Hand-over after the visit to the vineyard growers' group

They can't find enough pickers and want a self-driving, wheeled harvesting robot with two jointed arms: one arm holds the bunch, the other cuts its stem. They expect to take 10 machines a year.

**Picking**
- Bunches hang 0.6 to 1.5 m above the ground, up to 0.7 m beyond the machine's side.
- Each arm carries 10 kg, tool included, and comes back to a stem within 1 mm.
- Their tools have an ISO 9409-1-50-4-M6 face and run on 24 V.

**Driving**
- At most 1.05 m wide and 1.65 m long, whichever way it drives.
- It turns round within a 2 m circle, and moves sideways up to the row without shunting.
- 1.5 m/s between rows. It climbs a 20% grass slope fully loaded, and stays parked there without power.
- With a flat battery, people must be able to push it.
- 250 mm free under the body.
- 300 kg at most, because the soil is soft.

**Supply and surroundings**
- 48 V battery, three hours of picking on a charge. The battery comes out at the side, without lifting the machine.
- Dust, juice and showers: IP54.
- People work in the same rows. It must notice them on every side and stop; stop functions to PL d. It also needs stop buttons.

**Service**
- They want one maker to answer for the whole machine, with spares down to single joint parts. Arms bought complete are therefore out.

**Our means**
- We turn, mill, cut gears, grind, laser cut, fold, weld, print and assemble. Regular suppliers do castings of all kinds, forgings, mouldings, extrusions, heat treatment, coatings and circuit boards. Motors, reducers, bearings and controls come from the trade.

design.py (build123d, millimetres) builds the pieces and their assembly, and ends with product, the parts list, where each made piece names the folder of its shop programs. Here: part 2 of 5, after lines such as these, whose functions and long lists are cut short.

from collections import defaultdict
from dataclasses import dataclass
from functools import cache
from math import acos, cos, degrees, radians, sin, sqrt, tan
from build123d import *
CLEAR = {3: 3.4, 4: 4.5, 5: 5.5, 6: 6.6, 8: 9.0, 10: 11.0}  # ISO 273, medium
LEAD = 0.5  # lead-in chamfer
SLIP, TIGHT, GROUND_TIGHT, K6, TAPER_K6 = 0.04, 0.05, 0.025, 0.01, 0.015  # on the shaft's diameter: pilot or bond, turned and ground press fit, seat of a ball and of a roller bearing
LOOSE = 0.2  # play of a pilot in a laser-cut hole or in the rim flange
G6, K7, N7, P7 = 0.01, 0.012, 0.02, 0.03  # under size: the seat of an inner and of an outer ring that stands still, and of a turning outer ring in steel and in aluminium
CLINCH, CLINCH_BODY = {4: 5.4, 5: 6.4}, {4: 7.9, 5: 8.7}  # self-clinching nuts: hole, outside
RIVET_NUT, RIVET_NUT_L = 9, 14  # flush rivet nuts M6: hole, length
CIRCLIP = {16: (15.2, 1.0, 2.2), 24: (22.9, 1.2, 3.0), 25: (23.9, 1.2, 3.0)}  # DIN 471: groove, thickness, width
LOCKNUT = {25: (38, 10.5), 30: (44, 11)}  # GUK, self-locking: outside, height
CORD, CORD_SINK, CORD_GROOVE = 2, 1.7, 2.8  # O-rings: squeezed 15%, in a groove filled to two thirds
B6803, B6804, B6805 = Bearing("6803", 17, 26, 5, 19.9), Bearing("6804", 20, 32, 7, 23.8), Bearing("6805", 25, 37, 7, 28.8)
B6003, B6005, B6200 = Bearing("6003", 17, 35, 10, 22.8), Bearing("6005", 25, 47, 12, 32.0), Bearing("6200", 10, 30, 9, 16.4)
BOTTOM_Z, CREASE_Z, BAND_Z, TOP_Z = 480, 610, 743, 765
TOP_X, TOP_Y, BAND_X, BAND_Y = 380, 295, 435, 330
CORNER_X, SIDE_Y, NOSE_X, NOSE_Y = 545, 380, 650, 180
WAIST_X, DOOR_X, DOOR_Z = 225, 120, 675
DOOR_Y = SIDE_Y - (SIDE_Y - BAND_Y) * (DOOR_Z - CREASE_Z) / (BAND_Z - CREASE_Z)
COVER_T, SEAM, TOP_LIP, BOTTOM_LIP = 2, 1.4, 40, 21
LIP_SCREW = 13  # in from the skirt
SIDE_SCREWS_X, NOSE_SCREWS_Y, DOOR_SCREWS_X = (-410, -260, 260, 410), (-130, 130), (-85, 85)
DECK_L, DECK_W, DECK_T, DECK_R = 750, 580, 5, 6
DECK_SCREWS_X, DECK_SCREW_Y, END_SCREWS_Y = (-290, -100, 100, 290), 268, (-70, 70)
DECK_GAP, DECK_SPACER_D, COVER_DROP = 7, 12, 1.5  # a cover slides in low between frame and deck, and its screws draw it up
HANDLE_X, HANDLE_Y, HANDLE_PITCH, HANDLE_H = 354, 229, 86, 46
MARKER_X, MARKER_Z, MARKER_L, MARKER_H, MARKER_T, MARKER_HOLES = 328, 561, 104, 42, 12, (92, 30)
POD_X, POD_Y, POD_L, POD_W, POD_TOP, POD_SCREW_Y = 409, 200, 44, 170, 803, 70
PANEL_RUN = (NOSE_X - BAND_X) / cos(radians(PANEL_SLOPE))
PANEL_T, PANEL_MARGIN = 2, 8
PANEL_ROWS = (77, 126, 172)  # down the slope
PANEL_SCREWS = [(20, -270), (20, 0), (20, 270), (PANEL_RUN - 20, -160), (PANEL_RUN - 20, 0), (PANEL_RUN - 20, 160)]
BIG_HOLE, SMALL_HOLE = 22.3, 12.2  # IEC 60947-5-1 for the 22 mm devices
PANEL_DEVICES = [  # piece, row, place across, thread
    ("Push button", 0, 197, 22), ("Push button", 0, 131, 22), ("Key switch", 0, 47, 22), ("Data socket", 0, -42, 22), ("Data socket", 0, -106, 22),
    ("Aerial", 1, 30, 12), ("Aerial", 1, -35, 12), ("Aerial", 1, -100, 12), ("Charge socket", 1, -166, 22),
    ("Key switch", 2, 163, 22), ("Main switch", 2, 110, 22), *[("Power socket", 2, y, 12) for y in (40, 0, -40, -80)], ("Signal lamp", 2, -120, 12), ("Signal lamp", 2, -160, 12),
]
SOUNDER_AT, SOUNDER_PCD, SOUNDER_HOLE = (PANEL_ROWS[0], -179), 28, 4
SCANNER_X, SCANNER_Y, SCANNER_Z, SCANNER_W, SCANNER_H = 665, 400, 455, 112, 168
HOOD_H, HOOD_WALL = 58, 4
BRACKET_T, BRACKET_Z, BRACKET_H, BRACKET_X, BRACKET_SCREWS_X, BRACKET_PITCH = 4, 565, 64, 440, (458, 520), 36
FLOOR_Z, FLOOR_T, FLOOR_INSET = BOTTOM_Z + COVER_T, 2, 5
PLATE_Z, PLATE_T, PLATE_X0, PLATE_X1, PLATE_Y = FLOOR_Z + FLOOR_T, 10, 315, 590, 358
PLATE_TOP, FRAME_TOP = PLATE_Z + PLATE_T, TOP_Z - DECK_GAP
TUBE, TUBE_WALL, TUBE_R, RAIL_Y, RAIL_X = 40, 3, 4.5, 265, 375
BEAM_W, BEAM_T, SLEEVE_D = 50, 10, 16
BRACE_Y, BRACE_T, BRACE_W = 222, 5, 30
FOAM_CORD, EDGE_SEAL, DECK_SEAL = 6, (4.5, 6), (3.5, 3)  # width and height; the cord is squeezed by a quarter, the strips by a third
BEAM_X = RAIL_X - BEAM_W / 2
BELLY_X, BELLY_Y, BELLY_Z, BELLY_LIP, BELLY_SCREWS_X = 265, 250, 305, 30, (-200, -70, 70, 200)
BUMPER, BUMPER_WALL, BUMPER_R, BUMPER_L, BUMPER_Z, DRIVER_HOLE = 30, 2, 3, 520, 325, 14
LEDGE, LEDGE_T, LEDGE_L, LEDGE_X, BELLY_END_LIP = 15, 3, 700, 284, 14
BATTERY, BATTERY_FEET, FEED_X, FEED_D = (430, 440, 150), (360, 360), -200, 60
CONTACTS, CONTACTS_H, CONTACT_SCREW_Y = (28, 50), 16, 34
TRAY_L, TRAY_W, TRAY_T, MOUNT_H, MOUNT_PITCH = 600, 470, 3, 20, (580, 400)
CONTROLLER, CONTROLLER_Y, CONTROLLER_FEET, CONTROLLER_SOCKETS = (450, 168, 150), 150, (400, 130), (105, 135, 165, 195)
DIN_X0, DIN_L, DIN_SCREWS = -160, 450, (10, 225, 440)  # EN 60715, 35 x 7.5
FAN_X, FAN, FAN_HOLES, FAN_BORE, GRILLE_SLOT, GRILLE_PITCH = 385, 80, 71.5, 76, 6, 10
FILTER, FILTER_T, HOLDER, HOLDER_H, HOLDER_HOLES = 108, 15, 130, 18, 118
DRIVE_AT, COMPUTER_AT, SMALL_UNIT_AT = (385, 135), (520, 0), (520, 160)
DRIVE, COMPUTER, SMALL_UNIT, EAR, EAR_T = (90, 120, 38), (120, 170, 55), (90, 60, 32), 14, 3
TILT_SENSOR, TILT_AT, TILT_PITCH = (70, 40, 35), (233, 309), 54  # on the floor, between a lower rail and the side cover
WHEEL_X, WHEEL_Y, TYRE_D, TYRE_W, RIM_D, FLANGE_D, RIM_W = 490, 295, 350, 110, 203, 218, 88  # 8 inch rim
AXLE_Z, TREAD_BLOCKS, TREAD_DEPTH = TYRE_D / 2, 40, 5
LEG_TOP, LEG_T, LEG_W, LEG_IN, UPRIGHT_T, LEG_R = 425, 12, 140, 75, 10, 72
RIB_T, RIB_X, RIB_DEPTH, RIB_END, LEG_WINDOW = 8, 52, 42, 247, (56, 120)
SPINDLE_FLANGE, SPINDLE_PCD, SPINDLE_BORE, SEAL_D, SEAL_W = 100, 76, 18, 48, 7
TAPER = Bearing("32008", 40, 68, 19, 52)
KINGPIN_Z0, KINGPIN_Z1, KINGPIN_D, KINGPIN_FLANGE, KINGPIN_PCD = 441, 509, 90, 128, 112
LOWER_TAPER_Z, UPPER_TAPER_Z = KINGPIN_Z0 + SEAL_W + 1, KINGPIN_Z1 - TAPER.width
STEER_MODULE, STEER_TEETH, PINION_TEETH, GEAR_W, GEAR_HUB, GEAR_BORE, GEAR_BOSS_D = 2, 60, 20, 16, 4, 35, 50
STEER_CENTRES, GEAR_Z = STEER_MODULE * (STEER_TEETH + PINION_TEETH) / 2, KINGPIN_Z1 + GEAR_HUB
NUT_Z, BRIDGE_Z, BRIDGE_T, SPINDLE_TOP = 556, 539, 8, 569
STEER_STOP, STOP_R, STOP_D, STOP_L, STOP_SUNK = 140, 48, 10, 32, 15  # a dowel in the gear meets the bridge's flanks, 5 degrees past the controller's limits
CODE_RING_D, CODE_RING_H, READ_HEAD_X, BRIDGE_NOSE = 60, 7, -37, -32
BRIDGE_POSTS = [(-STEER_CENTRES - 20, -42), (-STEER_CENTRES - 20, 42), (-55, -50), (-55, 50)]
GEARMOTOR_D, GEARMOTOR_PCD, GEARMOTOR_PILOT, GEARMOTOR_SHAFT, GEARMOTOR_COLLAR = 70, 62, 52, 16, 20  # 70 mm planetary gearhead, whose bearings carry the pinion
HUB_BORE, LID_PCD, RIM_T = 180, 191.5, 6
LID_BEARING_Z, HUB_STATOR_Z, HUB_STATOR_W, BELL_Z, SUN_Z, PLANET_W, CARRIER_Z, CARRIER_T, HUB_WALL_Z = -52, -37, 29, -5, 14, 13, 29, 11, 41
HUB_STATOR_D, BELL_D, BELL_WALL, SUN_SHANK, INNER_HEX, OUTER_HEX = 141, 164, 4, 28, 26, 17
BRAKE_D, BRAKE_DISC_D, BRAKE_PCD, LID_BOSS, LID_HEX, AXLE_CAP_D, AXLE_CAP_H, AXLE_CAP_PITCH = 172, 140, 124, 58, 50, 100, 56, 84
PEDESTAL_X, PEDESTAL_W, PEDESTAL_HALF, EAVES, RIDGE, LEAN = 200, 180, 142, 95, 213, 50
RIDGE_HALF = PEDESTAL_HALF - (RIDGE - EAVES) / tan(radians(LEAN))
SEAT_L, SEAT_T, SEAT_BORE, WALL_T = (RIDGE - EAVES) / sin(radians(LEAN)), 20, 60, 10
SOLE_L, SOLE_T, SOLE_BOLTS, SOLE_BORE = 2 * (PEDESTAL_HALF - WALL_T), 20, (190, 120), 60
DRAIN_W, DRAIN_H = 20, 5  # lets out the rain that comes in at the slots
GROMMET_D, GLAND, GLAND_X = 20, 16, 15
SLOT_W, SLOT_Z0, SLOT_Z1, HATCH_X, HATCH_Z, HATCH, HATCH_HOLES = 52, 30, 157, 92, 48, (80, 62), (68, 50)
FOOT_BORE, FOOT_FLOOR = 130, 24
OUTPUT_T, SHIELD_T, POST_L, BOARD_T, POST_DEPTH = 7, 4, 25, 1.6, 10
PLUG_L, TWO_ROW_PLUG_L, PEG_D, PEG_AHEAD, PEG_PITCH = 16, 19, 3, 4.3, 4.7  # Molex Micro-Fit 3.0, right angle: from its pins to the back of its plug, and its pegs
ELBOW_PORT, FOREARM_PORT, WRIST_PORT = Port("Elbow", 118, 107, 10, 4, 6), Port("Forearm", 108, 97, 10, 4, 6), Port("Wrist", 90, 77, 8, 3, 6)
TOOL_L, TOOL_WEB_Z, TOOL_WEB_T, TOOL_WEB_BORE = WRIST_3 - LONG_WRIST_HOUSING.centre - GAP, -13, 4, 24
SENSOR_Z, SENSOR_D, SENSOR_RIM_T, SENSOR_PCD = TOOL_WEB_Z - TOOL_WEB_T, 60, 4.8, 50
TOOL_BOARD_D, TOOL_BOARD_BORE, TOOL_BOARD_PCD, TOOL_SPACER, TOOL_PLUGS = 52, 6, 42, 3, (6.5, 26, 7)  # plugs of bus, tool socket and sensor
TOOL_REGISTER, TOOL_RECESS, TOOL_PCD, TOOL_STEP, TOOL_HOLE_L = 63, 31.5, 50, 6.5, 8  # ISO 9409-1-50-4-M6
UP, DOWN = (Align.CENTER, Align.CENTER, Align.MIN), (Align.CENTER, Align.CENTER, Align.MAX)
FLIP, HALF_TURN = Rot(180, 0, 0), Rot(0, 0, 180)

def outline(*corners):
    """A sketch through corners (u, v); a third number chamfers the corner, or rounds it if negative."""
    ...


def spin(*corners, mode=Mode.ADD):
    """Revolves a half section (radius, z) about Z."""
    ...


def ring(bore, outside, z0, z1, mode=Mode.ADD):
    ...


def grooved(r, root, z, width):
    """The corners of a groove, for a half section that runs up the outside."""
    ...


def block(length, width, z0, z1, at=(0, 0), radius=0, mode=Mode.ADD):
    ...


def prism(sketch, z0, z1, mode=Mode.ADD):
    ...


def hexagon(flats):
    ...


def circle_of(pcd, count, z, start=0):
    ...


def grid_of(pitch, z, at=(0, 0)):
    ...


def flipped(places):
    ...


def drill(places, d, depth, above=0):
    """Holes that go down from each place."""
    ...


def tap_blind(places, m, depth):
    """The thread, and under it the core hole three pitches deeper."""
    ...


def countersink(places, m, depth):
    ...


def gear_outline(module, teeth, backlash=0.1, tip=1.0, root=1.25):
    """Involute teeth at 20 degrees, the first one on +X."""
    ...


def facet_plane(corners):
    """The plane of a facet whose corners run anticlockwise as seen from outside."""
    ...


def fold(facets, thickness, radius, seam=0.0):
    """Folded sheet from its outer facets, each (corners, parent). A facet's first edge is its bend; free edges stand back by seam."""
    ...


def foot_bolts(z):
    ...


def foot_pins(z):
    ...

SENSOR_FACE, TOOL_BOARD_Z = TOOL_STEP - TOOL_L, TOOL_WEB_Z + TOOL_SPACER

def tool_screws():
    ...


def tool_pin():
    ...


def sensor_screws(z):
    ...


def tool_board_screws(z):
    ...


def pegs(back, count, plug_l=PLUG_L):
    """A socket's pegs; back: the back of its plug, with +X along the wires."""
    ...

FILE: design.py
def make_force_sensor():
    """Carries the tool face, at -TOOL_L, so that all of the tool's load goes through it."""
    rim, face, top = WRIST_PORT.spigot / 2 - 0.5, -TOOL_L, SENSOR_FACE + SENSOR_RIM_T
    with BuildPart() as part:
        spin((0, SENSOR_FACE), (TOOL_RECESS / 2, SENSOR_FACE), (TOOL_RECESS / 2, face, LEAD), (TOOL_REGISTER / 2, face, LEAD), (TOOL_REGISTER / 2, SENSOR_FACE), (rim, SENSOR_FACE),
             *grooved(rim, WRIST_PORT.spigot / 2 - CORD_SINK, SENSOR_FACE + (SENSOR_RIM_T - CORD_GROOVE) / 2, CORD_GROOVE), (rim, top), (SENSOR_D / 2, top), (SENSOR_D / 2, SENSOR_Z, LEAD), (0, SENSOR_Z))
        tap_blind(tool_screws(), 6, TOOL_HOLE_L)
        drill([tool_pin()], 6, TOOL_HOLE_L)
        drill(sensor_screws(SENSOR_Z), 4, 8)
    return part.part


def make_tool_board():
    with BuildPart() as part:
        ring(TOOL_BOARD_BORE, TOOL_BOARD_D, 0, BOARD_T)
        drill(tool_board_screws(BOARD_T), 3.2, BOARD_T)
        drill(pegs(Pos(TOOL_PLUGS[0], 0, 0) * HALF_TURN, 2), PEG_D, BOARD_T)
    return part.part


def make_spacer(bore, outside, length):
    with BuildPart() as part:
        ring(bore, outside, 0, length)
    return part.part


def make_arm_socket():
    """Potted into the foot's floor."""
    r = (GROMMET_D - 0.1) / 2
    with BuildPart() as part:
        spin((0, -FOOT_FLOOR), (r, -FOOT_FLOOR, LEAD), (r, 0), (r + 3, 0), (r + 3, 2), (0, 2))
    return part.part


def make_tool_socket():
    with BuildPart() as part:
        spin((0, -6), (4, -6), (4, 0), (5.5, 0), (5.5, 4, 0.5), (3, 4), (3, 1), (0, 1))
    return part.part


# ---------------------------------------------------------------- pedestal; z = 0 on the deck
SEAT = Pos(-(PEDESTAL_HALF + RIDGE_HALF) / 2, 0, (EAVES + RIDGE) / 2) * Rot(0, -LEAN, 0)
GABLE = Pos(0, -PEDESTAL_W / 2 + WALL_T, 0) * Rot(90, 0, 0)
INNER_W = PEDESTAL_W - 2 * WALL_T


def make_pedestal_sole():
    """Lies inside the walls, and is bolted from under the frame's beams."""
    with BuildPart() as part:
        block(SOLE_L, INNER_W, 0, SOLE_T)
        drill([Pos(0, 0, SOLE_T)], SOLE_BORE, SOLE_T)
        block(DRAIN_W, INNER_W, 0, DRAIN_H, mode=Mode.SUBTRACT)
        drill(grid_of(SOLE_BOLTS, SOLE_T), 10, SOLE_T)
    return part.part


def make_pedestal_gable():
    with BuildPart() as part:
        prism(outline((-PEDESTAL_HALF, 0), (PEDESTAL_HALF, 0), (PEDESTAL_HALF, EAVES), (RIDGE_HALF, RIDGE), (-RIDGE_HALF, RIDGE), (-PEDESTAL_HALF, EAVES)), 0, WALL_T)
        block(SLOT_W, SLOT_Z1 - SLOT_Z0, 0, WALL_T, (0, (SLOT_Z0 + SLOT_Z1) / 2), 14, Mode.SUBTRACT)
        block(DRAIN_W, 2 * DRAIN_H, 0, WALL_T, mode=Mode.SUBTRACT)
        for x in (-HATCH_X, HATCH_X):
            block(HATCH[0] - 26, HATCH[1] - 24, 0, WALL_T, (x, HATCH_Z), 6, Mode.SUBTRACT)
            drill(grid_of(HATCH_HOLES, WALL_T, (x, HATCH_Z)), 4, WALL_T)
    return part.part


def make_pedestal_hatch():
    with BuildPart() as part:
        block(*HATCH, 0, COVER_T, radius=4)
        drill(grid_of(HATCH_HOLES, COVER_T), CLEAR[4], COVER_T)
    return part.part


def make_pedestal_wall():
    """Its top is mitred to the seat's lower edge."""
    with BuildPart() as part:
        section = outline((0, 0), (WALL_T, 0), (WALL_T, EAVES - WALL_T / tan(radians(LEAN))), (0, EAVES))
        extrude(Plane.XZ * section, INNER_W / 2, both=True)
    return part.part


def make_pedestal_ridge():
    with BuildPart() as part:
        under = RIDGE_HALF - WALL_T * tan(radians(LEAN))
        extrude(Plane.XZ * outline((-under, -WALL_T), (under, -WALL_T), (RIDGE_HALF, 0), (-RIDGE_HALF, 0)), INNER_W / 2, both=True)
    return part.part


def make_arm_seat():
    with BuildPart() as part:
        block(SEAT_L, INNER_W, -SEAT_T, 0)
        drill([Pos()], SEAT_BORE, SEAT_T)
        drill(foot_bolts(0), 8, SEAT_T)
        drill(foot_pins(0), 8, SEAT_T)
    return part.part


# ---------------------------------------------------------------- frame
ENDS = (Pos(), HALF_TURN)
CORNERS = [(i, j) for i in (-1, 1) for j in (-1, 1)]


def station(i, j):
    """A steering axis at z = 0; -X of this frame points to the body's middle."""
    return Pos(i * WHEEL_X, j * WHEEL_Y, 0) * Rot(0, 0, 0 if i > 0 else 180)


def ears(size, at, z):
    return [Pos(at[0], at[1] + side * (size[1] + EAR) / 2, z) for side in (-1, 1)]


def side_screws(z):
    return [Pos(x, LIP_SCREW - SIDE_Y, z) for x in SIDE_SCREWS_X]


def nose_screws(z):
    return [Pos(LIP_SCREW - NOSE_X, y, z) for y in NOSE_SCREWS_Y]


def door_screws(z):
    return [Pos(x, LIP_SCREW - DOOR_Y, z) for x in DOOR_SCREWS_X]


def belly_screws(z):
    return [Pos(x, side * (RAIL_Y + 2), z) for x in BELLY_SCREWS_X for side in (-1, 1)]


def deck_screws(z):
    return [Pos(x, -DECK_SCREW_Y, z) for x in DECK_SCREWS_X]


def handle_screws(z):
    return [Pos(-HANDLE_X, side * (HANDLE_Y + k * HANDLE_PITCH / 2), z) for side in (-1, 1) for k in (-1, 1)]


def pedestal_bolts(z):
    return grid_of(SOLE_BOLTS, z, (PEDESTAL_X, 0))


def deck_glands(z):
    return [Pos(PEDESTAL_X + side * GLAND_X, 0, z) for side in (-1, 1)]


def end_screws(z):
    return [Pos(-HANDLE_X, y, z) for y in END_SCREWS_Y]


def contact_screws(z):
    return [Pos(FEED_X, side * CONTACT_SCREW_Y, z) for side in (-1, 1)]


def tilt_screws(z):
    return [Pos(TILT_AT[0] + side * TILT_PITCH / 2, TILT_AT[1], z) for side in (-1, 1)]


def holder_screws(z):
    return grid_of((HOLDER_HOLES, HOLDER_HOLES), z, (FAN_X, 0))


def both_ends(places):
    return [end * at for end in ENDS for at in places]


def floor_plan():
    side, nose, door = SIDE_Y - FLOOR_INSET, NOSE_X - FLOOR_INSET, DOOR_Y - FLOOR_INSET
    quarter = [(nose, NOSE_Y - 1), (CORNER_X - 3, side), (WAIST_X + 1, side), (DOOR_X, door)]
    half = quarter + [(-x, y) for x, y in quarter[::-1]]
    return outline(*half, *[(-x, -y) for x, y in half])


def cover_screws(z):
    return both_ends(side_screws(z) + nose_screws(z) + door_screws(z))


def make_floor():
    with BuildPart() as part:
        prism(floor_plan(), 0, FLOOR_T)
        axes = [station(i, j) for i, j in CORNERS]
        drill([at * Pos(0, 0, FLOOR_T) for at in axes], KINGPIN_D + 1, FLOOR_T)
        drill([at * hole for at in axes for hole in circle_of(KINGPIN_PCD, 6, FLOOR_T)], CLEAR[8], FLOOR_T)
        drill(both_ends([Pos(FAN_X, 0, FLOOR_T)]), FAN_BORE, FLOOR_T)
        drill(both_ends(holder_screws(FLOOR_T)) + contact_screws(FLOOR_T) + tilt_screws(FLOOR_T), CLEAR[4], FLOOR_T)
        block(CONTACTS[0] + 1, CONTACTS[1] + 1, 0, FLOOR_T, (FEED_X, 0), 3, Mode.SUBTRACT)
        drill(pedestal_bolts(FLOOR_T), GROMMET_D, FLOOR_T)  # for a straight driver
        drill(belly_screws(FLOOR_T), RIVET_NUT + 0.5, FLOOR_T)
        drill(cover_screws(FLOOR_T), CLINCH[5], FLOOR_T)
        drill(grid_of(MOUNT_PITCH, FLOOR_T), CLEAR[6], FLOOR_T)
    return part.part


def unit_screws(z):
    return [*(at for side in (-1, 1) for size, (x, y) in ((DRIVE, DRIVE_AT), (SMALL_UNIT, SMALL_UNIT_AT)) for at in ears(size, (x, side * y), z)), *ears(COMPUTER, COMPUTER_AT, z)]


def fan_screws(z):
    return grid_of((FAN_HOLES, FAN_HOLES), z, (FAN_X, 0))


def make_axle_plate():
    half = [(PLATE_X1, PLATE_Y - 90), (PLATE_X1 - 48, PLATE_Y), (PLATE_X0, PLATE_Y)]
    with BuildPart() as part:
        prism(outline(*half, *[(x, -y) for x, y in half[::-1]]), 0, PLATE_T)
        for at in (station(1, -1), station(1, 1)):
            drill([at * Pos(0, 0, PLATE_T)], KINGPIN_D + 0.5, PLATE_T)
            drill([at * hole for hole in circle_of(KINGPIN_PCD, 6, PLATE_T)], CLEAR[8], PLATE_T)
            drill([at * Pos(x, y, PLATE_T) for x, y in BRIDGE_POSTS], 6, PLATE_T)
        drill([Pos(FAN_X, 0, PLATE_T)], FAN_BORE, PLATE_T)
        drill(unit_screws(PLATE_T) + fan_screws(PLATE_T) + holder_screws(PLATE_T), 4, PLATE_T)
        for side in (-1, 1):
            block(DRIVE[0] - 30, DRIVE[1] - 30, 0, PLATE_T, (DRIVE_AT[0], side * DRIVE_AT[1]), 15, Mode.SUBTRACT)
    return part.part


def make_brace():
    """Hangs an axle plate from the end beam; drawn at true x and height."""
    x0, x1, knee, top = RAIL_X - BEAM_W, PLATE_X1 - 5, PLATE_TOP + 40, FRAME_TOP - BEAM_T
    with BuildPart() as part:
        prism(outline((x0, PLATE_TOP), (x1, PLATE_TOP), (x1, knee), (RAIL_X, top), (x0, top)), -BRACE_T / 2, BRACE_T / 2)
        window = outline((x0 + BRACE_W, PLATE_TOP + BRACE_W, -10), (x1 - BRACE_W, PLATE_TOP + BRACE_W, -10), (x0 + BRACE_W, top - BRACE_W, -10))
        prism(window, -BRACE_T / 2, BRACE_T / 2, Mode.SUBTRACT)
    return part.part


def square_tube(length, side=TUBE, wall=TUBE_WALL, radius=TUBE_R):
    """EN 10219, along X."""
    with BuildSketch(Plane.YZ, mode=Mode.PRIVATE) as section:
        RectangleRounded(side, side, radius)
        RectangleRounded(side - 2 * wall, side - 2 * wall, radius - wall, mode=Mode.SUBTRACT)
    extrude(Plane.YZ * section.sketch_local, length / 2, both=True)


POST_H = FRAME_TOP - TUBE - PLATE_TOP
POST_VENT, POST_VENT_D = Pos(0, 0, TUBE / 2), 5.5  # for welding


def make_post():
    with BuildPart() as part:
        square_tube(POST_H)
        drill([POST_VENT], POST_VENT_D, TUBE_WALL)
    return part.part


def lower_rail_holes():
    return flipped([Pos(x, -2, -TUBE / 2) for x in BELLY_SCREWS_X])


def make_lower_rail():
    with BuildPart() as part:
        square_tube(2 * PLATE_X0)
        drill(lower_rail_holes(), RIVET_NUT, TUBE_WALL)
    return part.part


def rail_handle_holes():
    return [Pos(x, RAIL_Y - HANDLE_Y - HANDLE_PITCH / 2, TUBE / 2) for x in (-HANDLE_X, HANDLE_X)]


def make_top_rail():
    with BuildPart() as part:
        square_tube(2 * RAIL_X)
        drill(rail_handle_holes(), RIVET_NUT, TUBE_WALL)
    return part.part


BEAM_L = 2 * RAIL_Y - TUBE


def beam_handle_holes():
    return [Pos(HANDLE_X - BEAM_X, side * (HANDLE_Y - HANDLE_PITCH / 2), 0) for side in (-1, 1)]


def middle_beam_holes():
    return [Pos(side * SOLE_BOLTS[1] / 2, 0, TUBE / 2) for side in (-1, 1)]


def make_end_beam():
    with BuildPart() as part:
        block(BEAM_W, BEAM_L, -BEAM_T, 0)
        drill(beam_handle_holes(), 6, BEAM_T)
    return part.part


def make_middle_beam():
    with BuildPart() as part:
        square_tube(BEAM_L)
        drill(middle_beam_holes(), SLEEVE_D, TUBE)
    return part.part


def make_beam_sleeve():
    """Keeps a pedestal bolt from crushing the tube."""
    with BuildPart() as part:
        ring(CLEAR[10], SLEEVE_D, -TUBE, 0)
    return part.part


def make_belly_box():
    """Its open corners drain it; the battery is a sealed pack, and the floor above it is shut."""
    x, y, end, z0, z1 = BELLY_X, BELLY_Y, BELLY_Y - 2, BELLY_Z, FLOOR_Z - COVER_T
    facets = [([(-x, -y, z0), (-x, y, z0), (x, y, z0), (x, -y, z0)], None)]
    for s in (1, -1):
        facets.append(([(-s * x, -s * y, z0), (s * x, -s * y, z0), (s * x, -s * y, z1), (-s * x, -s * y, z1)], 0))
        facets.append(([(-s * x, -s * y, z1), (s * x, -s * y, z1), (s * x, -s * (y + BELLY_LIP), z1), (-s * x, -s * (y + BELLY_LIP), z1)], len(facets) - 1))
        facets.append(([(s * x, -s * end, z0), (s * x, s * end, z0), (s * x, s * end, z1), (s * x, -s * end, z1)], 0))
        facets.append(([(s * x, -s * end, z1), (s * x, s * end, z1), (s * (x + BELLY_END_LIP), s * end, z1), (s * (x + BELLY_END_LIP), -s * end, z1)], len(facets) - 1))
    with BuildPart() as part:
        fold(facets, COVER_T, COVER_T, 0.5)
        drill(belly_screws(FLOOR_Z), CLEAR[6], COVER_T)
        drill(grid_of(BATTERY_FEET, z0 + COVER_T), CLEAR[8], COVER_T)
    return part.part


def belly_rail_holes():
    return [Pos(x, RAIL_Y + 2 - BELLY_Y - BUMPER / 2, BUMPER / 2) for x in BELLY_SCREWS_X]


def make_belly_rail():
    """A straight driver reaches the box's screws through it."""
    with BuildPart() as part:
        square_tube(BUMPER_L, BUMPER, BUMPER_WALL, BUMPER_R)
        drill(belly_rail_holes(), DRIVER_HOLE, BUMPER)
    return part.part


def make_belly_ledge():
    with BuildPart() as part:
        extrude(Plane.YZ * outline((0, 0), (LEDGE, 0), (LEDGE, LEDGE_T), (LEDGE_T, LEDGE_T), (LEDGE_T, LEDGE), (0, LEDGE)), LEDGE_L / 2, both=True)
    return part.part


def make_filter_holder():
    """Holds the mat under the floor, where it is changed from outside."""
    with BuildPart() as part:
        block(HOLDER, HOLDER, -HOLDER_H, 0, radius=6)
        block(FILTER, FILTER, -FILTER_T, 0, radius=4, mode=Mode.SUBTRACT)
        with BuildSketch():
            with GridLocations(FILTER / 2, GRILLE_PITCH, 2, 10):
                SlotOverall(FILTER / 2 - 6, GRILLE_SLOT)
        extrude(amount=-HOLDER_H, mode=Mode.SUBTRACT)
        drill(grid_of((HOLDER_HOLES, HOLDER_HOLES), 0), CLEAR[4], HOLDER_H)
    return part.part


def controller_feet(z):
    return [at for side in (-1, 1) for at in grid_of(CONTROLLER_FEET, z, (0, side * CONTROLLER_Y))]


def din_screws(z):
    return [Pos(DIN_X0 + x, 0, z) for x in DIN_SCREWS]


def make_tray():
    with BuildPart() as part:
        block(TRAY_L, TRAY_W, -TRAY_T, 0, radius=8)
        drill(grid_of(MOUNT_PITCH, 0), CLEAR[6], TRAY_T)
        drill(controller_feet(0), CLEAR[5], TRAY_T)
        drill(din_screws(0), CLINCH[4], TRAY_T)
        drill([Pos(FEED_X, 0, 0)], FEED_D, TRAY_T)
    return part.part


# ---------------------------------------------------------------- covers, drawn in place on the -Y side and at the -X end
SKIRT = Pos(0, -SIDE_Y, 0) * Rot(90, 0, 0)  # x along the body, y up
PANEL = Location(Plane((-BAND_X, 0, BAND_Z), x_dir=(BAND_X - NOSE_X, 0, CREASE_Z - BAND_Z), z_dir=(CREASE_Z - BAND_Z, 0, NOSE_X - BAND_X)))
END_BAND = Location(Plane((-POD_X, 0, TOP_Z - (TOP_Z - BAND_Z) * (POD_X - TOP_X) / (BAND_X - TOP_X)), x_dir=(BAND_X - TOP_X, 0, TOP_Z - BAND_Z), z_dir=(BAND_Z - TOP_Z, 0, BAND_X - TOP_X)))


def on_panel(down, across, up=0):
    return PANEL * Pos(down, -across, up)


def corner_facet(side):
    return [(-NOSE_X, side * NOSE_Y, CREASE_Z), (-BAND_X, side * BAND_Y, BAND_Z), (-CORNER_X, side * SIDE_Y, CREASE_Z)]


def stop_place(side):
    corners = [Vector(c) for c in corner_facet(side)]
    return Location(Plane(corners[0] * 0.3 + corners[1] * 0.37 + corners[2] * 0.33, z_dir=facet_plane(corners).z_dir * side))


def bracket_screws():
    return [SKIRT * Pos(-x, BRACKET_Z + k * BRACKET_PITCH / 2, 0) for x in BRACKET_SCREWS_X for k in (-1, 1)]


def marker_places():
    return [SKIRT * Pos(-MARKER_X, MARKER_Z, 0), SKIRT * Pos(MARKER_X, MARKER_Z, 0) * HALF_TURN]


def pod_screws():
    return [END_BAND * Pos(0, side * POD_Y + k * POD_SCREW_Y, 0) for side in (-1, 1) for k in (-1, 1)]


def make_side_cover():
    lip_x, lip_y, y = TOP_X - TOP_LIP - 2, BOTTOM_LIP - SIDE_Y, -SIDE_Y
    facets = [
        ([(BAND_X, -BAND_Y, BAND_Z), (-BAND_X, -BAND_Y, BAND_Z), (-CORNER_X, y, CREASE_Z), (-WAIST_X, y, CREASE_Z), (-DOOR_X, -DOOR_Y, DOOR_Z), (DOOR_X, -DOOR_Y, DOOR_Z), (WAIST_X, y, CREASE_Z), (CORNER_X, y, CREASE_Z)], None),
        ([(-BAND_X, -BAND_Y, BAND_Z), (BAND_X, -BAND_Y, BAND_Z), (TOP_X, -TOP_Y, TOP_Z), (-TOP_X, -TOP_Y, TOP_Z)], 0),
        ([(-lip_x, -TOP_Y, TOP_Z), (lip_x, -TOP_Y, TOP_Z), (lip_x, TOP_LIP - TOP_Y, TOP_Z), (-lip_x, TOP_LIP - TOP_Y, TOP_Z)], 1),
    ]
    for x0, x1 in ((-CORNER_X, -WAIST_X), (WAIST_X, CORNER_X)):
        facets.append(([(x1, y, CREASE_Z), (x0, y, CREASE_Z), (x0, y, BOTTOM_Z), (x1, y, BOTTOM_Z)], 0))
        facets.append(([(x1 - 6, y, BOTTOM_Z), (x0 + 6, y, BOTTOM_Z), (x0 + 6, lip_y, BOTTOM_Z), (x1 - 6, lip_y, BOTTOM_Z)], len(facets) - 1))
    with BuildPart() as part:
        fold(facets, COVER_T, COVER_T, SEAM)
        drill(deck_screws(TOP_Z), CLINCH[5], COVER_T)
        drill(side_screws(FLOOR_Z), CLEAR[5], COVER_T)
        drill(bracket_screws(), CLEAR[6], COVER_T)
        drill([at * hole for at in marker_places() for hole in grid_of(MARKER_HOLES, 0)], CLINCH[4], COVER_T)
        drill(marker_places(), GROMMET_D, COVER_T)  # cable way
    return part.part


def make_side_door():
    """The recessed middle of a side: it reaches to the cover's edges, is welded to them, and comes off with the cover."""
    y, lip_y = -DOOR_Y, BOTTOM_LIP - DOOR_Y
    facets = [
        ([(-DOOR_X, y, BOTTOM_Z), (DOOR_X, y, BOTTOM_Z), (DOOR_X, y, DOOR_Z), (-DOOR_X, y, DOOR_Z)], None),
        ([(DOOR_X, y, DOOR_Z), (DOOR_X, y, BOTTOM_Z), (WAIST_X, -SIDE_Y, BOTTOM_Z), (WAIST_X, -SIDE_Y, CREASE_Z)], 0),
        ([(-DOOR_X, y, BOTTOM_Z), (-DOOR_X, y, DOOR_Z), (-WAIST_X, -SIDE_Y, CREASE_Z), (-WAIST_X, -SIDE_Y, BOTTOM_Z)], 0),
        ([(DOOR_X - 6, y, BOTTOM_Z), (6 - DOOR_X, y, BOTTOM_Z), (6 - DOOR_X, lip_y, BOTTOM_Z), (DOOR_X - 6, lip_y, BOTTOM_Z)], 0),
    ]
    with BuildPart() as part:
        fold(facets, COVER_T, COVER_T, -0.5)
        drill(door_screws(FLOOR_Z), CLEAR[5], COVER_T)
    return part.part

def end_cover():
    x, lip_x, lip_y = -NOSE_X, TOP_LIP - TOP_X, TOP_Y - 4
    facets = [
        ([(-BAND_X, -BAND_Y, BAND_Z), (-BAND_X, BAND_Y, BAND_Z), (x, NOSE_Y, CREASE_Z), (x, -NOSE_Y, CREASE_Z)], None),
        ([(-BAND_X, BAND_Y, BAND_Z), (-BAND_X, -BAND_Y, BAND_Z), (-TOP_X, -TOP_Y, TOP_Z), (-TOP_X, TOP_Y, TOP_Z)], 0),
        ([(-TOP_X, lip_y, TOP_Z), (-TOP_X, -lip_y, TOP_Z), (lip_x, -lip_y, TOP_Z), (lip_x, lip_y, TOP_Z)], 1),
        ([(x, -NOSE_Y, CREASE_Z), (x, NOSE_Y, CREASE_Z), (x, NOSE_Y, BOTTOM_Z), (x, -NOSE_Y, BOTTOM_Z)], 0),
        ([(x, 8 - NOSE_Y, BOTTOM_Z), (x, NOSE_Y - 8, BOTTOM_Z), (x + BOTTOM_LIP, NOSE_Y - 8, BOTTOM_Z), (x + BOTTOM_LIP, 8 - NOSE_Y, BOTTOM_Z)], 3),
    ]
    for side in (1, -1):
        nose, apex, corner = corner_facet(side)
        facets.append(([nose, apex, corner] if side > 0 else [apex, nose, corner], 0))
        a, b = (nose, corner)[::side]
        facets.append(([a, b, (*b[:2], BOTTOM_Z), (*a[:2], BOTTOM_Z)], len(facets) - 1))
    fold(facets, COVER_T, COVER_T, SEAM)
    for at in handle_screws(0):  # notches, which pass the deck's spacers
        block(44, DECK_SPACER_D + 4, TOP_Z - COVER_T, TOP_Z, (at.position.X + 14, at.position.Y), 3, Mode.SUBTRACT)
    drill(end_screws(TOP_Z), CLINCH[5], COVER_T)
    drill(nose_screws(FLOOR_Z), CLEAR[5], COVER_T)


def foam_cord(points):
    with BuildLine(mode=Mode.PRIVATE) as path:
        FilletPolyline(*points, radius=10) if len(points) > 2 else Line(*points)
    with BuildSketch(Plane(points[0], z_dir=points[1] - points[0]), mode=Mode.PRIVATE) as section:
        Circle(FOAM_CORD / 2)
    sweep(Plane(points[0], z_dir=points[1] - points[0]) * section.sketch_local, path.wire())


def behind(corner, *normals):
    """Where a cord's middle lies in a corner of the skin, so that the facets with these normals press a quarter of it in."""
    spot = Vector(corner)
    for normal in [Vector(n).normalized() for n in normals] * 40:
        spot -= normal * ((spot - Vector(corner)).dot(normal) + COVER_T + FOAM_CORD / 4) / 4
    return spot


def corner_wall(side):
    return (NOSE_Y - SIDE_Y, side * (NOSE_X - CORNER_X), 0)


def seam_seal(side):
    """Behind the seam between an end cover and a side cover."""
    end_band, side_band = (BAND_Z - TOP_Z, 0, BAND_X - TOP_X), (0, side * (TOP_Z - BAND_Z), BAND_Y - TOP_Y)
    flank, corner, skirt = (0, side * (BAND_Z - CREASE_Z), SIDE_Y - BAND_Y), facet_plane(corner_facet(side)).z_dir * side, (0, side, 0)
    with BuildPart() as part:
        foam_cord([behind((-TOP_X - 5, side * (TOP_Y + 3), TOP_Z - 2), end_band, side_band), behind((-BAND_X, side * BAND_Y, BAND_Z), end_band, side_band, flank, corner),
                   behind((-CORNER_X, side * SIDE_Y, CREASE_Z), flank, corner, skirt, corner_wall(side)), behind((-CORNER_X, side * SIDE_Y, FLOOR_Z + EDGE_SEAL[1]), skirt, corner_wall(side))])
    return part.part


def make_left_seam_seal():
    return seam_seal(1)


def make_right_seam_seal():
    return seam_seal(-1)


def nose_seal_place(side):
    return Pos(behind((-NOSE_X, side * NOSE_Y, FLOOR_Z + EDGE_SEAL[1]), (-1, 0, 0), corner_wall(side)))


def make_nose_seal():
    """Behind an end cover's own seam."""
    with BuildPart() as part:
        ring(0, FOAM_CORD, 0, CREASE_Z - FLOOR_Z - EDGE_SEAL[1] - FOAM_CORD)
    return part.part


def make_floor_seal():
    """Round the floor's edge, against the covers."""
    with BuildPart() as part:
        with BuildSketch():
            offset(floor_plan(), EDGE_SEAL[0])
            add(floor_plan(), mode=Mode.SUBTRACT)
        extrude(amount=EDGE_SEAL[1])
    return part.part


def make_deck_seal():
    """Round the deck's edge, down on the covers' lips."""
    width, height = DECK_SEAL
    with BuildPart() as part:
        block(DECK_L + 2 * width, DECK_W + 2 * width, -height / 3, 2 * height / 3, radius=DECK_R + width)
        block(DECK_L, DECK_W, -height, height, radius=DECK_R, mode=Mode.SUBTRACT)
    return part.part


def panel_outline(margin):
    flare = (BAND_Y - NOSE_Y) / PANEL_RUN
    side = margin * sqrt(1 + flare**2)
    half = [(margin, BAND_Y - side - flare * margin), (PANEL_RUN - margin, NOSE_Y - side + flare * margin)]
    return outline(*[(u, v, -3) for u, v in half], *[(u, -v, -3) for u, v in half[::-1]])


def make_panel_end_cover():
    with BuildPart() as part:
        end_cover()
        extrude(PANEL * panel_outline(32), COVER_T, both=True, mode=Mode.SUBTRACT)
        drill([on_panel(*at) for at in PANEL_SCREWS], CLINCH[4], COVER_T)
        drill([stop_place(side) for side in (-1, 1)], BIG_HOLE, COVER_T)
    return part.part


def make_far_end_cover():
    with BuildPart() as part:
        end_cover()
        drill(pod_screws(), CLEAR[4], COVER_T)
        drill([END_BAND * Pos(0, side * POD_Y, 0) for side in (-1, 1)], 12, COVER_T)  # cable way
        drill([stop_place(side) for side in (-1, 1)], BIG_HOLE, COVER_T)
    return part.part


def make_panel():
    with BuildPart() as part:
        prism(panel_outline(PANEL_MARGIN), 0, PANEL_T)
        drill([Pos(down, across, PANEL_T) for down, across in PANEL_SCREWS], CLEAR[4], PANEL_T)
        sounder = Pos(SOUNDER_AT[0], -SOUNDER_AT[1], PANEL_T)
        drill([sounder, *(sounder * at for at in circle_of(SOUNDER_PCD, 6, 0))], SOUNDER_HOLE, PANEL_T)
        for thread, hole in ((22, BIG_HOLE), (12, SMALL_HOLE)):
            drill([Pos(PANEL_ROWS[row], -across, PANEL_T) for _, row, across, m in PANEL_DEVICES if m == thread], hole, PANEL_T)
    return part.part


def make_deck():
    with BuildPart() as part:
        block(DECK_L, DECK_W, 0, DECK_T, radius=DECK_R)
        countersink(both_ends(deck_screws(DECK_T) + end_screws(DECK_T)), 5, DECK_T)
        drill(both_ends(handle_screws(DECK_T)), CLEAR[6], DECK_T)
        drill(pedestal_bolts(DECK_T), CLEAR[10], DECK_T)
        drill(deck_glands(DECK_T), GLAND, DECK_T)  # tapped
    return part.part


def make_handle():
    half, seat = HANDLE_PITCH / 2, 10
    with BuildPart() as part:
        arch = outline((-half - 13, 0), (-half + 11, 0), (-half + 15, HANDLE_H - 13, -8), (half - 15, HANDLE_H - 13, -8), (half - 11, 0), (half + 13, 0), (half + 5, HANDLE_H, -12), (-half - 5, HANDLE_H, -12))
        extrude(Plane.YZ * arch, 11, both=True)
        fillet([e for f in part.faces().filter_by(Plane.YZ) for e in f.edges() if e.center().Z > 1], 3)
        feet = [Pos(0, side * half, HANDLE_H) for side in (-1, 1)]
        drill(feet, 11, HANDLE_H - seat)
        drill(feet, CLEAR[6], HANDLE_H)
    return part.part


def make_side_marker():
    """A shallow box; a scanner's cable comes in through the notch in its end."""
    with BuildPart() as part:
        block(MARKER_L, MARKER_H, 0, MARKER_T, radius=5)
        chamfer(part.faces().sort_by(Axis.Z)[-1].edges(), 1)
        block(MARKER_L - 26, MARKER_H - 6, 0, MARKER_T - 2.5, radius=3, mode=Mode.SUBTRACT)
        block(30, 16, 0, MARKER_T - 3, (-MARKER_L / 2, 0), mode=Mode.SUBTRACT)
        drill(grid_of(MARKER_HOLES, MARKER_T), CLEAR[4], MARKER_T)
    return part.part


def make_antenna_pod():
    """Stands on the far end's sloping band; z = 0 at the band's middle."""
    top, slope = POD_TOP - END_BAND.position.Z, Location((0, 0, 0), END_BAND.orientation)
    with BuildPart() as part:
        block(POD_L, POD_W, -20, top, radius=5)
        fillet(part.faces().sort_by(Axis.Z)[-1].edges(), 3)
        block(POD_L - 6, 2 * POD_SCREW_Y - 22, -20, top - 3, radius=3, mode=Mode.SUBTRACT)
        split(bisect_by=Plane(slope))
        feet = [slope * Pos(0, side * POD_SCREW_Y, 0) * FLIP for side in (-1, 1)]
        drill(feet, 5, 6)  # for heat-set inserts
        drill(feet, CLEAR[4], 10)
    return part.part


SCANNER = Pos(-SCANNER_X, -SCANNER_Y, SCANNER_Z) * Rot(0, 0, 225)  # +X looks out along the diagonal


def scanner_plan(more):
    half = SCANNER_W / 2
    return outline((-half, -half - more), (half + more, -half - more, 30), (half + more, half + more, 30), (-half, half + more))


def scanner_screws(x):
    return [Pos(x, y, BRACKET_Z - SCANNER_Z + k * BRACKET_PITCH / 2) * Rot(0, -90, 0) for y in (-36, 14) for k in (-1, 1)]


def hood_screws(z):
    return [Pos(-30, y, z) for y in (-30, 30)]


def make_scanner():
    """Hangs upside down: the optics are at the bottom."""
    with BuildPart() as part:
        spin((0, 0), (49, 0, 2), (49, 8), (38, 8), (47, 58), (52, 58), (52, 68), (0, 68))
        prism(scanner_plan(0), 68, SCANNER_H)
        drill(scanner_screws(-SCANNER_W / 2), 5, 10)
        drill(hood_screws(SCANNER_H), 4, 9)
    return part.part


def make_scanner_hood():
    top = SCANNER_H + HOOD_WALL
    with BuildPart() as part:
        prism(scanner_plan(HOOD_WALL + 1), top - HOOD_H, top)
        fillet(part.faces().sort_by(Axis.Z)[-1].edges().sort_by(Axis.X)[1:], 3)
        prism(scanner_plan(1), top - HOOD_H, SCANNER_H, Mode.SUBTRACT)
        block(20, 36, top - 46, top - 18, (SCANNER_W / 2, 0), mode=Mode.SUBTRACT)  # window for the display
        countersink(hood_screws(top), 4, HOOD_WALL)
    return part.part


def make_scanner_bracket():
    y, z0, z1 = -SIDE_Y - BRACKET_T, BRACKET_Z - BRACKET_H / 2, BRACKET_Z + BRACKET_H / 2
    tip = (SCANNER * Pos(-SCANNER_W / 2, -SCANNER_W / 2 + 4, 0)).position
    knee = tip.X + tip.Y - y
    facets = [([(knee, y, z0), (-BRACKET_X, y, z0), (-BRACKET_X, y, z1), (knee, y, z1)], None), ([(knee, y, z0), (knee, y, z1), (tip.X, tip.Y, z1), (tip.X, tip.Y, z0)], 0)]
    with BuildPart() as part:
        fold(facets, BRACKET_T, 2 * BRACKET_T)
        drill([at * Pos(0, 0, BRACKET_T) for at in bracket_screws()], CLEAR[6], BRACKET_T)
        drill([SCANNER * at for at in scanner_screws(-SCANNER_W / 2 - BRACKET_T)], CLEAR[5], BRACKET_T)
    return part.part


# ---------------------------------------------------------------- steering, about its upright axis at true heights
KEY_W, KEY_H, KEY_L, KEY_SINK, KEY_Z = 10, 8, 40, 5, (KINGPIN_Z1 + NUT_Z) / 2 - 1  # DIN 6885; 63 MPa on its flank at 100 N m
GEAR_KEYWAY, PINION_KEYWAY = (KEY_W + 0.04, GEAR_BORE / 2 + 3.3), (5.04, GEARMOTOR_SHAFT / 2 + 2.3)  # width, and depth from the axis
KINGPIN_FLANGE_T, PINION_W, STEER_BACKLASH, SPACER_D, SPACER_WALL = 14, GEAR_W + 2, 0.15, 16, 4
GEAR_TOP, WASHER_T = NUT_Z - GEAR_Z, 1.5


def make_kingpin_housing():
    r, bore, flange = KINGPIN_D / 2, (TAPER.outside - P7) / 2, KINGPIN_FLANGE / 2
    with BuildPart() as part:
        spin((bore, KINGPIN_Z0, 1), (r, KINGPIN_Z0, 1), (r, FLOOR_Z - KINGPIN_FLANGE_T), (flange, FLOOR_Z - KINGPIN_FLANGE_T, LEAD), (flange, FLOOR_Z, LEAD), (r, FLOOR_Z), (r, KINGPIN_Z1, 1), (bore, KINGPIN_Z1, LEAD),
             (bore, UPPER_TAPER_Z), (bore - 3, UPPER_TAPER_Z), (bore - 3, LOWER_TAPER_Z + TAPER.width), (bore, LOWER_TAPER_Z + TAPER.width))
        drill(circle_of(KINGPIN_PCD, 6, FLOOR_Z), 8, KINGPIN_FLANGE_T)
    return part.part


def key_outline():
    with BuildSketch(mode=Mode.PRIVATE) as sketch:
        SlotOverall(KEY_L, KEY_W, rotation=90)
    return Plane.YZ.offset(GEAR_BORE / 2 - KEY_SINK) * Pos(0, KEY_Z) * sketch.sketch


def make_spindle():
    bore, seat, gear, top = SPINDLE_BORE / 2, (TAPER.bore + TAPER_K6) / 2, (GEAR_BORE - SLIP) / 2, LEG_TOP + LEG_T
    with BuildPart() as part:
        spin((bore, LEG_TOP - 4, 1), (19.9, LEG_TOP - 4, LEAD), (19.9, LEG_TOP), (SPINDLE_FLANGE / 2, LEG_TOP, LEAD), (SPINDLE_FLANGE / 2, top, LEAD), (SEAL_D / 2, top), (SEAL_D / 2, LOWER_TAPER_Z, LEAD),
             (seat, LOWER_TAPER_Z), (seat, KINGPIN_Z1 - 1, LEAD), (gear, KINGPIN_Z1 - 1), (gear, NUT_Z - 1, LEAD), (13.8, NUT_Z - 1), (13.8, NUT_Z + 2), (15, NUT_Z + 2), (15, SPINDLE_TOP, 1), (bore, SPINDLE_TOP, 1))
        drill(circle_of(SPINDLE_PCD, 6, top), 8, LEG_T)
        extrude(key_outline(), KEY_H, dir=(1, 0, 0), mode=Mode.SUBTRACT)
    return part.part


def make_spindle_key():
    with BuildPart() as part:
        extrude(key_outline(), KEY_H, dir=(1, 0, 0))
    return part.part


def make_taper_cone():
    """Inner ring with its rollers; its wide end is at z = 0."""
    with BuildPart() as part:
        spin((TAPER.bore / 2, 0), (TAPER.split / 2, 0), (TAPER.split / 2, 3), (31.5, 5), (28.5, 17), (23, 17), (23, TAPER.width - 0.5), (TAPER.bore / 2, TAPER.width - 0.5))
    return part.part


def make_taper_cup():
    with BuildPart() as part:
        spin((31.65, 4.5), (TAPER.outside / 2, 4.5), (TAPER.outside / 2, TAPER.width), (28.025, TAPER.width))
    return part.part


def tip_r(module, teeth):
    return module * (teeth / 2 + 1)


def cut_teeth(module, teeth, backlash, z0, z1):
    with BuildSketch(Plane.XY.offset(z0), mode=Mode.PRIVATE) as gaps:
        Circle(tip_r(module, teeth) + 1)
        add(gear_outline(module, teeth, backlash, tip=1.05), mode=Mode.SUBTRACT)
    prism(gaps.sketch_local, z0, z1, Mode.SUBTRACT)


def cut_keyway(width, depth, z0, z1):
    block(depth, width, z0, z1, (depth / 2, 0), mode=Mode.SUBTRACT)


def steering_gear_blank():
    bore, boss, r = GEAR_BORE / 2, GEAR_BOSS_D / 2, tip_r(STEER_MODULE, STEER_TEETH)
    with BuildPart() as part:
        spin((bore, -GEAR_HUB, LEAD), (boss, -GEAR_HUB, LEAD), (boss, 0), (r, 0), (r, GEAR_W), (boss, GEAR_W), (boss, GEAR_TOP, LEAD), (bore, GEAR_TOP))
    return part.part


STOP_HOLE = Pos(STOP_R, 0, GEAR_W)


def make_steering_gear():
    """Its long boss takes the key and carries the code ring, which so comes off with it. The teeth get adhesive open-gear grease."""
    with BuildPart() as part:
        add(steering_gear_blank())
        cut_teeth(STEER_MODULE, STEER_TEETH, STEER_BACKLASH, 0, GEAR_W)
        cut_keyway(*GEAR_KEYWAY, -GEAR_HUB, GEAR_TOP)
        drill([STOP_HOLE], STOP_D, GEAR_W)
    return part.part


def steering_pinion_blank():
    bore, r = GEARMOTOR_SHAFT / 2, tip_r(STEER_MODULE, PINION_TEETH)
    with BuildPart() as part:
        spin((bore, 0), (r, 0), (r, PINION_W), (bore, PINION_W, LEAD))
    return part.part


def make_steering_pinion():
    with BuildPart() as part:
        add(steering_pinion_blank())
        cut_teeth(STEER_MODULE, PINION_TEETH, STEER_BACKLASH, 0, PINION_W)
        cut_keyway(*PINION_KEYWAY, 0, PINION_W)
    return part.part


def make_pinion_washer():
    with BuildPart() as part:
        ring(5.3, 20, 0, WASHER_T)
    return part.part


def make_locknut(thread):
    outside, height = LOCKNUT[thread]
    with BuildPart() as part:
        spin((thread / 2, 0), (outside / 2 - 2, 0), (outside / 2, 1.5), (outside / 2, 7), (outside / 2 - 2.5, 7), (outside / 2 - 2.5, height, 1), (thread / 2, height))
        with PolarLocations(outside / 2, 4):
            Box(4, 5, 14, mode=Mode.SUBTRACT)
    return part.part


def gearmotor_screws(z):
    return circle_of(GEARMOTOR_PCD, 4, z, 45)


def read_head_screws(z):
    return [Pos(READ_HEAD_X, y, z) for y in (-9, 9)]


def make_steering_bridge():
    """The two slanted flanks of its nose are the steering's end stops."""
    flank = lambda x: (x, x * tan(radians(STEER_STOP)) + (STOP_D / 2 + 0.02) / cos(radians(STEER_STOP)))
    half = [flank(BRIDGE_NOSE), flank(-46), (-46, 59, -6), (-118, 52, -6)]
    with BuildPart() as part:
        prism(outline(*half, *[(x, -y, *more) for x, y, *more in half[::-1]]), 0, BRIDGE_T)
        drill([Pos(-STEER_CENTRES, 0, BRIDGE_T)], GEARMOTOR_PILOT + LOOSE, BRIDGE_T)
        drill([Pos(-STEER_CENTRES, 0, 0) * at for at in gearmotor_screws(BRIDGE_T)], CLEAR[5], BRIDGE_T)
        drill([Pos(x, y, BRIDGE_T) for x, y in BRIDGE_POSTS], CLEAR[6], BRIDGE_T)
        drill(read_head_screws(BRIDGE_T), 3, BRIDGE_T)
    return part.part


def make_bridge_spacer():
    with BuildPart() as part:
        ring(SPACER_D - 2 * SPACER_WALL, SPACER_D, 0, BRIDGE_Z - PLATE_TOP)
    return part.part


def make_steering_gearmotor():
    """Its face at z = 0: gearhead, motor, brake and encoder, one above the other."""
    with BuildPart() as part:
        spin((0, -3), (GEARMOTOR_PILOT / 2 - 0.05, -3), (GEARMOTOR_PILOT / 2 - 0.05, 0), (GEARMOTOR_D / 2, 0), (GEARMOTOR_D / 2, 58), (0, 58))
        block(60, 60, 58, 138, radius=7)
        spin((0, 138), (28, 138), (28, 168, 3), (0, 168))
        drill(flipped(gearmotor_screws(0)), 5, 9)
        drill([Pos(0, 0, -3) * FLIP], GEARMOTOR_COLLAR + 0.05, 40)
    return part.part


PINION_FACE = Pos(0, 0, GEAR_Z - 1 - BRIDGE_Z - BRIDGE_T) * FLIP
SHAFT_TIP = PINION_FACE * Pos(0, 0, -0.3)


def make_gearmotor_shaft():
    """With its key, DIN 6885 5 x 5, and its tapped centre, DIN 332 M5. It ends inside the pinion, which slides on, so that the end screw clamps it."""
    face, tip, seat = PINION_FACE.position.Z, SHAFT_TIP.position.Z, (GEARMOTOR_SHAFT - 2 * G6) / 2
    with BuildPart() as part:
        spin((0, tip), (seat, tip, LEAD), (seat, face + PINION_W), (GEARMOTOR_COLLAR / 2, face + PINION_W), (GEARMOTOR_COLLAR / 2, 36.95), (0, 36.95))
        block(5, 5, face + 1, face + PINION_W - 1, (GEARMOTOR_SHAFT / 2 - 0.5, 0))
        drill([SHAFT_TIP], 5, 12.5)
    return part.part


def make_steering_code_ring():
    with BuildPart() as part:
        ring(GEAR_BOSS_D + 0.05, CODE_RING_D, 0, CODE_RING_H)
    return part.part


def make_steering_read_head():
    with BuildPart() as part:
        block(12, 26, 0, 11, (READ_HEAD_X, 0), 1.5)
        drill(read_head_screws(11), CLEAR[3], 11)
    return part.part


# ---------------------------------------------------------------- legs: the tyre's outer side is +Y
HUB = Pos(0, 0, AXLE_Z) * Rot(-90, 0, 0)  # z outward along the axle, y down
LEG_BACK, LEG_UNDER = LEG_IN + UPRIGHT_T, LEG_TOP - LEG_T
LEG_CABLE_Z = LEG_UNDER - 27


def make_leg_top():
    with BuildPart() as part:
        prism(outline((-LEG_W / 2, -LEG_BACK - RIB_DEPTH - 6, -8), (LEG_W / 2, -LEG_BACK - RIB_DEPTH - 6, -8), (LEG_W / 2, 62, -25), (-LEG_W / 2, 62, -25)), 0, LEG_T)
        drill([Pos(0, 0, LEG_T)], 40, LEG_T)
        drill(circle_of(SPINDLE_PCD, 6, LEG_T), CLEAR[8], LEG_T)
    return part.part


def brake_screws(z):
    return flipped(circle_of(BRAKE_PCD, 3, z, 90))


def axle_cap_screws(z):
    return flipped(circle_of(AXLE_CAP_PITCH, 2, z))


def make_leg_upright():
    """Drawn about the axle; the hexagon takes the motor's torque. The cable comes through the window between its two members."""
    height = LEG_UNDER - AXLE_Z
    with BuildPart() as part:
        with BuildSketch(Plane.XY.offset(-LEG_BACK)):
            Circle(LEG_R)
            Polygon((-LEG_W / 2 + 4, -height), (LEG_W / 2 - 4, -height), (LEG_R, 0), (-LEG_R, 0), align=None)
        extrude(amount=UPRIGHT_T)
        prism(hexagon(INNER_HEX + 0.2), -LEG_BACK, -LEG_IN, Mode.SUBTRACT)
        block(*LEG_WINDOW, -LEG_BACK, -LEG_IN, (0, 12 + LEG_WINDOW[1] / 2 - height), 20, Mode.SUBTRACT)
        drill(brake_screws(-LEG_BACK), CLEAR[6], UPRIGHT_T)
        drill(axle_cap_screws(-LEG_BACK), 4, UPRIGHT_T)
        drill([Pos(0, -40, -LEG_IN)], 12, UPRIGHT_T)  # for the brake's lead
    return part.part


def make_leg_rib():
    with BuildPart() as part:
        prism(outline((0, RIB_END), (10, RIB_END), (RIB_DEPTH, LEG_UNDER - 70, -40), (RIB_DEPTH, LEG_UNDER), (0, LEG_UNDER)), -RIB_T / 2, RIB_T / 2)
    return part.part


def make_axle_cap():
    r, z0, z1 = AXLE_CAP_D / 2, -LEG_BACK, -LEG_BACK - AXLE_CAP_H
    with BuildPart() as part:
        spin((0, z1), (r - 12, z1, -10), (r, z0), (r - 3, z0), (r - 14.5, z1 + 3, -7), (0, z1 + 3))
        with Locations(*axle_cap_screws(z0)):
            Cylinder(7, 14, align=UP)
        for side in (-1, 1):
            with BuildSketch(Plane.XY.offset(z1)):
                with Locations((side * r, 0)):
                    SlotCenterToCenter(2 * r - AXLE_CAP_PITCH, 9)
            extrude(amount=AXLE_CAP_H - 6, mode=Mode.SUBTRACT)
        drill(axle_cap_screws(z0 - 6), CLEAR[4], 6)
        block(14, 40, z1 + 6, z0 - 14, (0, -r), mode=Mode.SUBTRACT)  # the cable comes in from above
    return part.part


# ---------------------------------------------------------------- hub motor, and wheel
BELL_TOP, RIM_OUT = BELL_Z + 18, RIM_W / 2 + RIM_T
AXLE_TAIL, AXLE_TIP, AXLE_BORE, AXLE_LEAD_Z = -LEG_BACK - 12, HUB_WALL_Z + B6003.width - 1, 12, HUB_STATOR_Z + 5
SOCKET_Z0, SOCKET_Z1 = AXLE_TAIL + 2, AXLE_TAIL + 22
AXLE_CLIP_Z, LID_SEAL_Z, BEAD_GRIP = LID_BEARING_Z + B6005.width, 4 - RIM_W / 2, 1.5
LID_BOSS_Z, LID_HEX_L, BRAKE_FACE, END_FLOAT = -62, 8.5, -52, 0.3  # the 6005 locates the wheel, and the 6003 floats on the axle
V_RING_D, V_RING_W = 160, 6  # its seat on the brake, inside the heads of the lid's screws
AXLE_SEAL_D, LID_BORE, AXLE_SEAL_W, AXLE_SEAL_Z = 35, 42, 4, -61
RELEASE_SCREWS = flipped([Rot(0, 0, angle) * Pos(79, 0, -LEG_IN) for angle in (45, 135)])  # outside the leg's rim
SUN_SCREW = Pos(21, 0, BELL_TOP - 5) * Rot(0, 90, 0)
SUN_FOOT, SUN_TOP, SUN_BORE, HUB_BACKLASH = BELL_Z + 8, SUN_Z + PLANET_W + 1, 22, 0.1
CARRIER_HEX, CARRIER_PILOT = OUTER_HEX + 0.1 - GROUND_TIGHT, OUTER_HEX - 0.5


def axle_blank():
    lid, bell, outer = (B6005.bore - G6) / 2, (B6804.bore + K6) / 2, (B6003.bore - G6) / 2
    stator, tip, track, top = (24 + TIGHT) / 2, AXLE_TIP, AXLE_SEAL_D / 2, CARRIER_Z + CARRIER_T - 0.5
    with BuildPart() as part:
        spin((AXLE_BORE / 2, AXLE_TAIL, 1), (12.5, AXLE_TAIL, 1), (12.5, -2 - LEG_BACK), (11.3, -2 - LEG_BACK), (11.3, 1 - LEG_BACK), (20, 1 - LEG_BACK), (20, LID_BOSS_Z - 2), (track, LID_BOSS_Z - 2), (track, LID_BEARING_Z - 3, 0.8), (15.5, LID_BEARING_Z - 3), (15.5, LID_BEARING_Z), (lid, LID_BEARING_Z),
             *grooved(lid, CIRCLIP[25][0] / 2, AXLE_CLIP_Z, CIRCLIP[25][1] + 0.1), (lid, HUB_STATOR_Z), (stator, HUB_STATOR_Z), (stator, BELL_Z - 2, LEAD), (11.2, BELL_Z - 2), (11.2, BELL_Z), (bell, BELL_Z), (bell, top, LEAD), (outer, top), (outer, tip, LEAD), (0, tip), (0, AXLE_LEAD_Z + 10), (AXLE_BORE / 2, AXLE_LEAD_Z + 10))
    return part.part


AXLE_HEXAGONS = [(INNER_HEX, 1 - LEG_BACK, -LEG_IN), (OUTER_HEX + 0.1, CARRIER_Z, HUB_WALL_Z)]
AXLE_LEAD, AXLE_LEAD_D = Pos(0, -12.5, AXLE_LEAD_Z) * Rot(90, 0, 0), 9


def make_axle():
    with BuildPart() as part:
        add(axle_blank())
        for flats, z0, z1 in AXLE_HEXAGONS:
            with BuildSketch(Plane.XY.offset(z0)):
                Circle(25)
                add(hexagon(flats), mode=Mode.SUBTRACT)
            extrude(amount=z1 - z0, mode=Mode.SUBTRACT)
        drill([AXLE_LEAD], AXLE_LEAD_D, 10)
    return part.part


def make_hub_stator():
    """Eighteen wound teeth on a spider."""
    r, z0, z1 = HUB_STATOR_D / 2, HUB_STATOR_Z, HUB_STATOR_Z + HUB_STATOR_W
    with BuildPart() as part:
        spin((12, z0 + 11), (44, z0 + 11), (44, z0 + 2), (48, z0, -2), (r - 6, z0, -3), (r - 6, z0 + 4), (r, z0 + 4), (r, z1 - 4), (r - 6, z1 - 4), (r - 6, z1, -3), (44, z1), (44, z1 - 10), (19, z1 - 10), (19, z1), (12, z1))
        with Locations(Pos(0, 0, (z0 + z1) / 2)), PolarLocations(r, 18):
            Box(10, 3, HUB_STATOR_W, mode=Mode.SUBTRACT)
    return part.part


def make_hall_board():
    with BuildPart() as part:
        ring(96, 128, HUB_STATOR_Z - 1.6, HUB_STATOR_Z)
        block(140, 90, HUB_STATOR_Z - 2, HUB_STATOR_Z, (0, 30), mode=Mode.SUBTRACT)
    return part.part


def magnet_bell_blank():
    r, inner, seat, mouth = BELL_D / 2, BELL_D / 2 - BELL_WALL, (B6804.outside - N7) / 2, HUB_STATOR_Z + 3
    with BuildPart() as part:
        spin((inner, mouth, LEAD), (r, mouth), (r, BELL_Z + 4, 2), (21, BELL_Z + 4), (21, BELL_TOP, LEAD), (SUN_SHANK / 2, BELL_TOP, LEAD), (SUN_SHANK / 2, BELL_Z + 7), (seat, BELL_Z + 7), (seat, BELL_Z, LEAD), (inner, BELL_Z))
    return part.part


def make_magnet_bell():
    with BuildPart() as part:
        add(magnet_bell_blank())
        drill([SUN_SCREW], 5, 8)
    return part.part


def make_hub_magnets():
    with BuildPart() as part:
        ring(HUB_STATOR_D + 1.5, BELL_D - 2 * BELL_WALL - 0.05, HUB_STATOR_Z + 4, HUB_STATOR_Z + HUB_STATOR_W - 4)
    return part.part
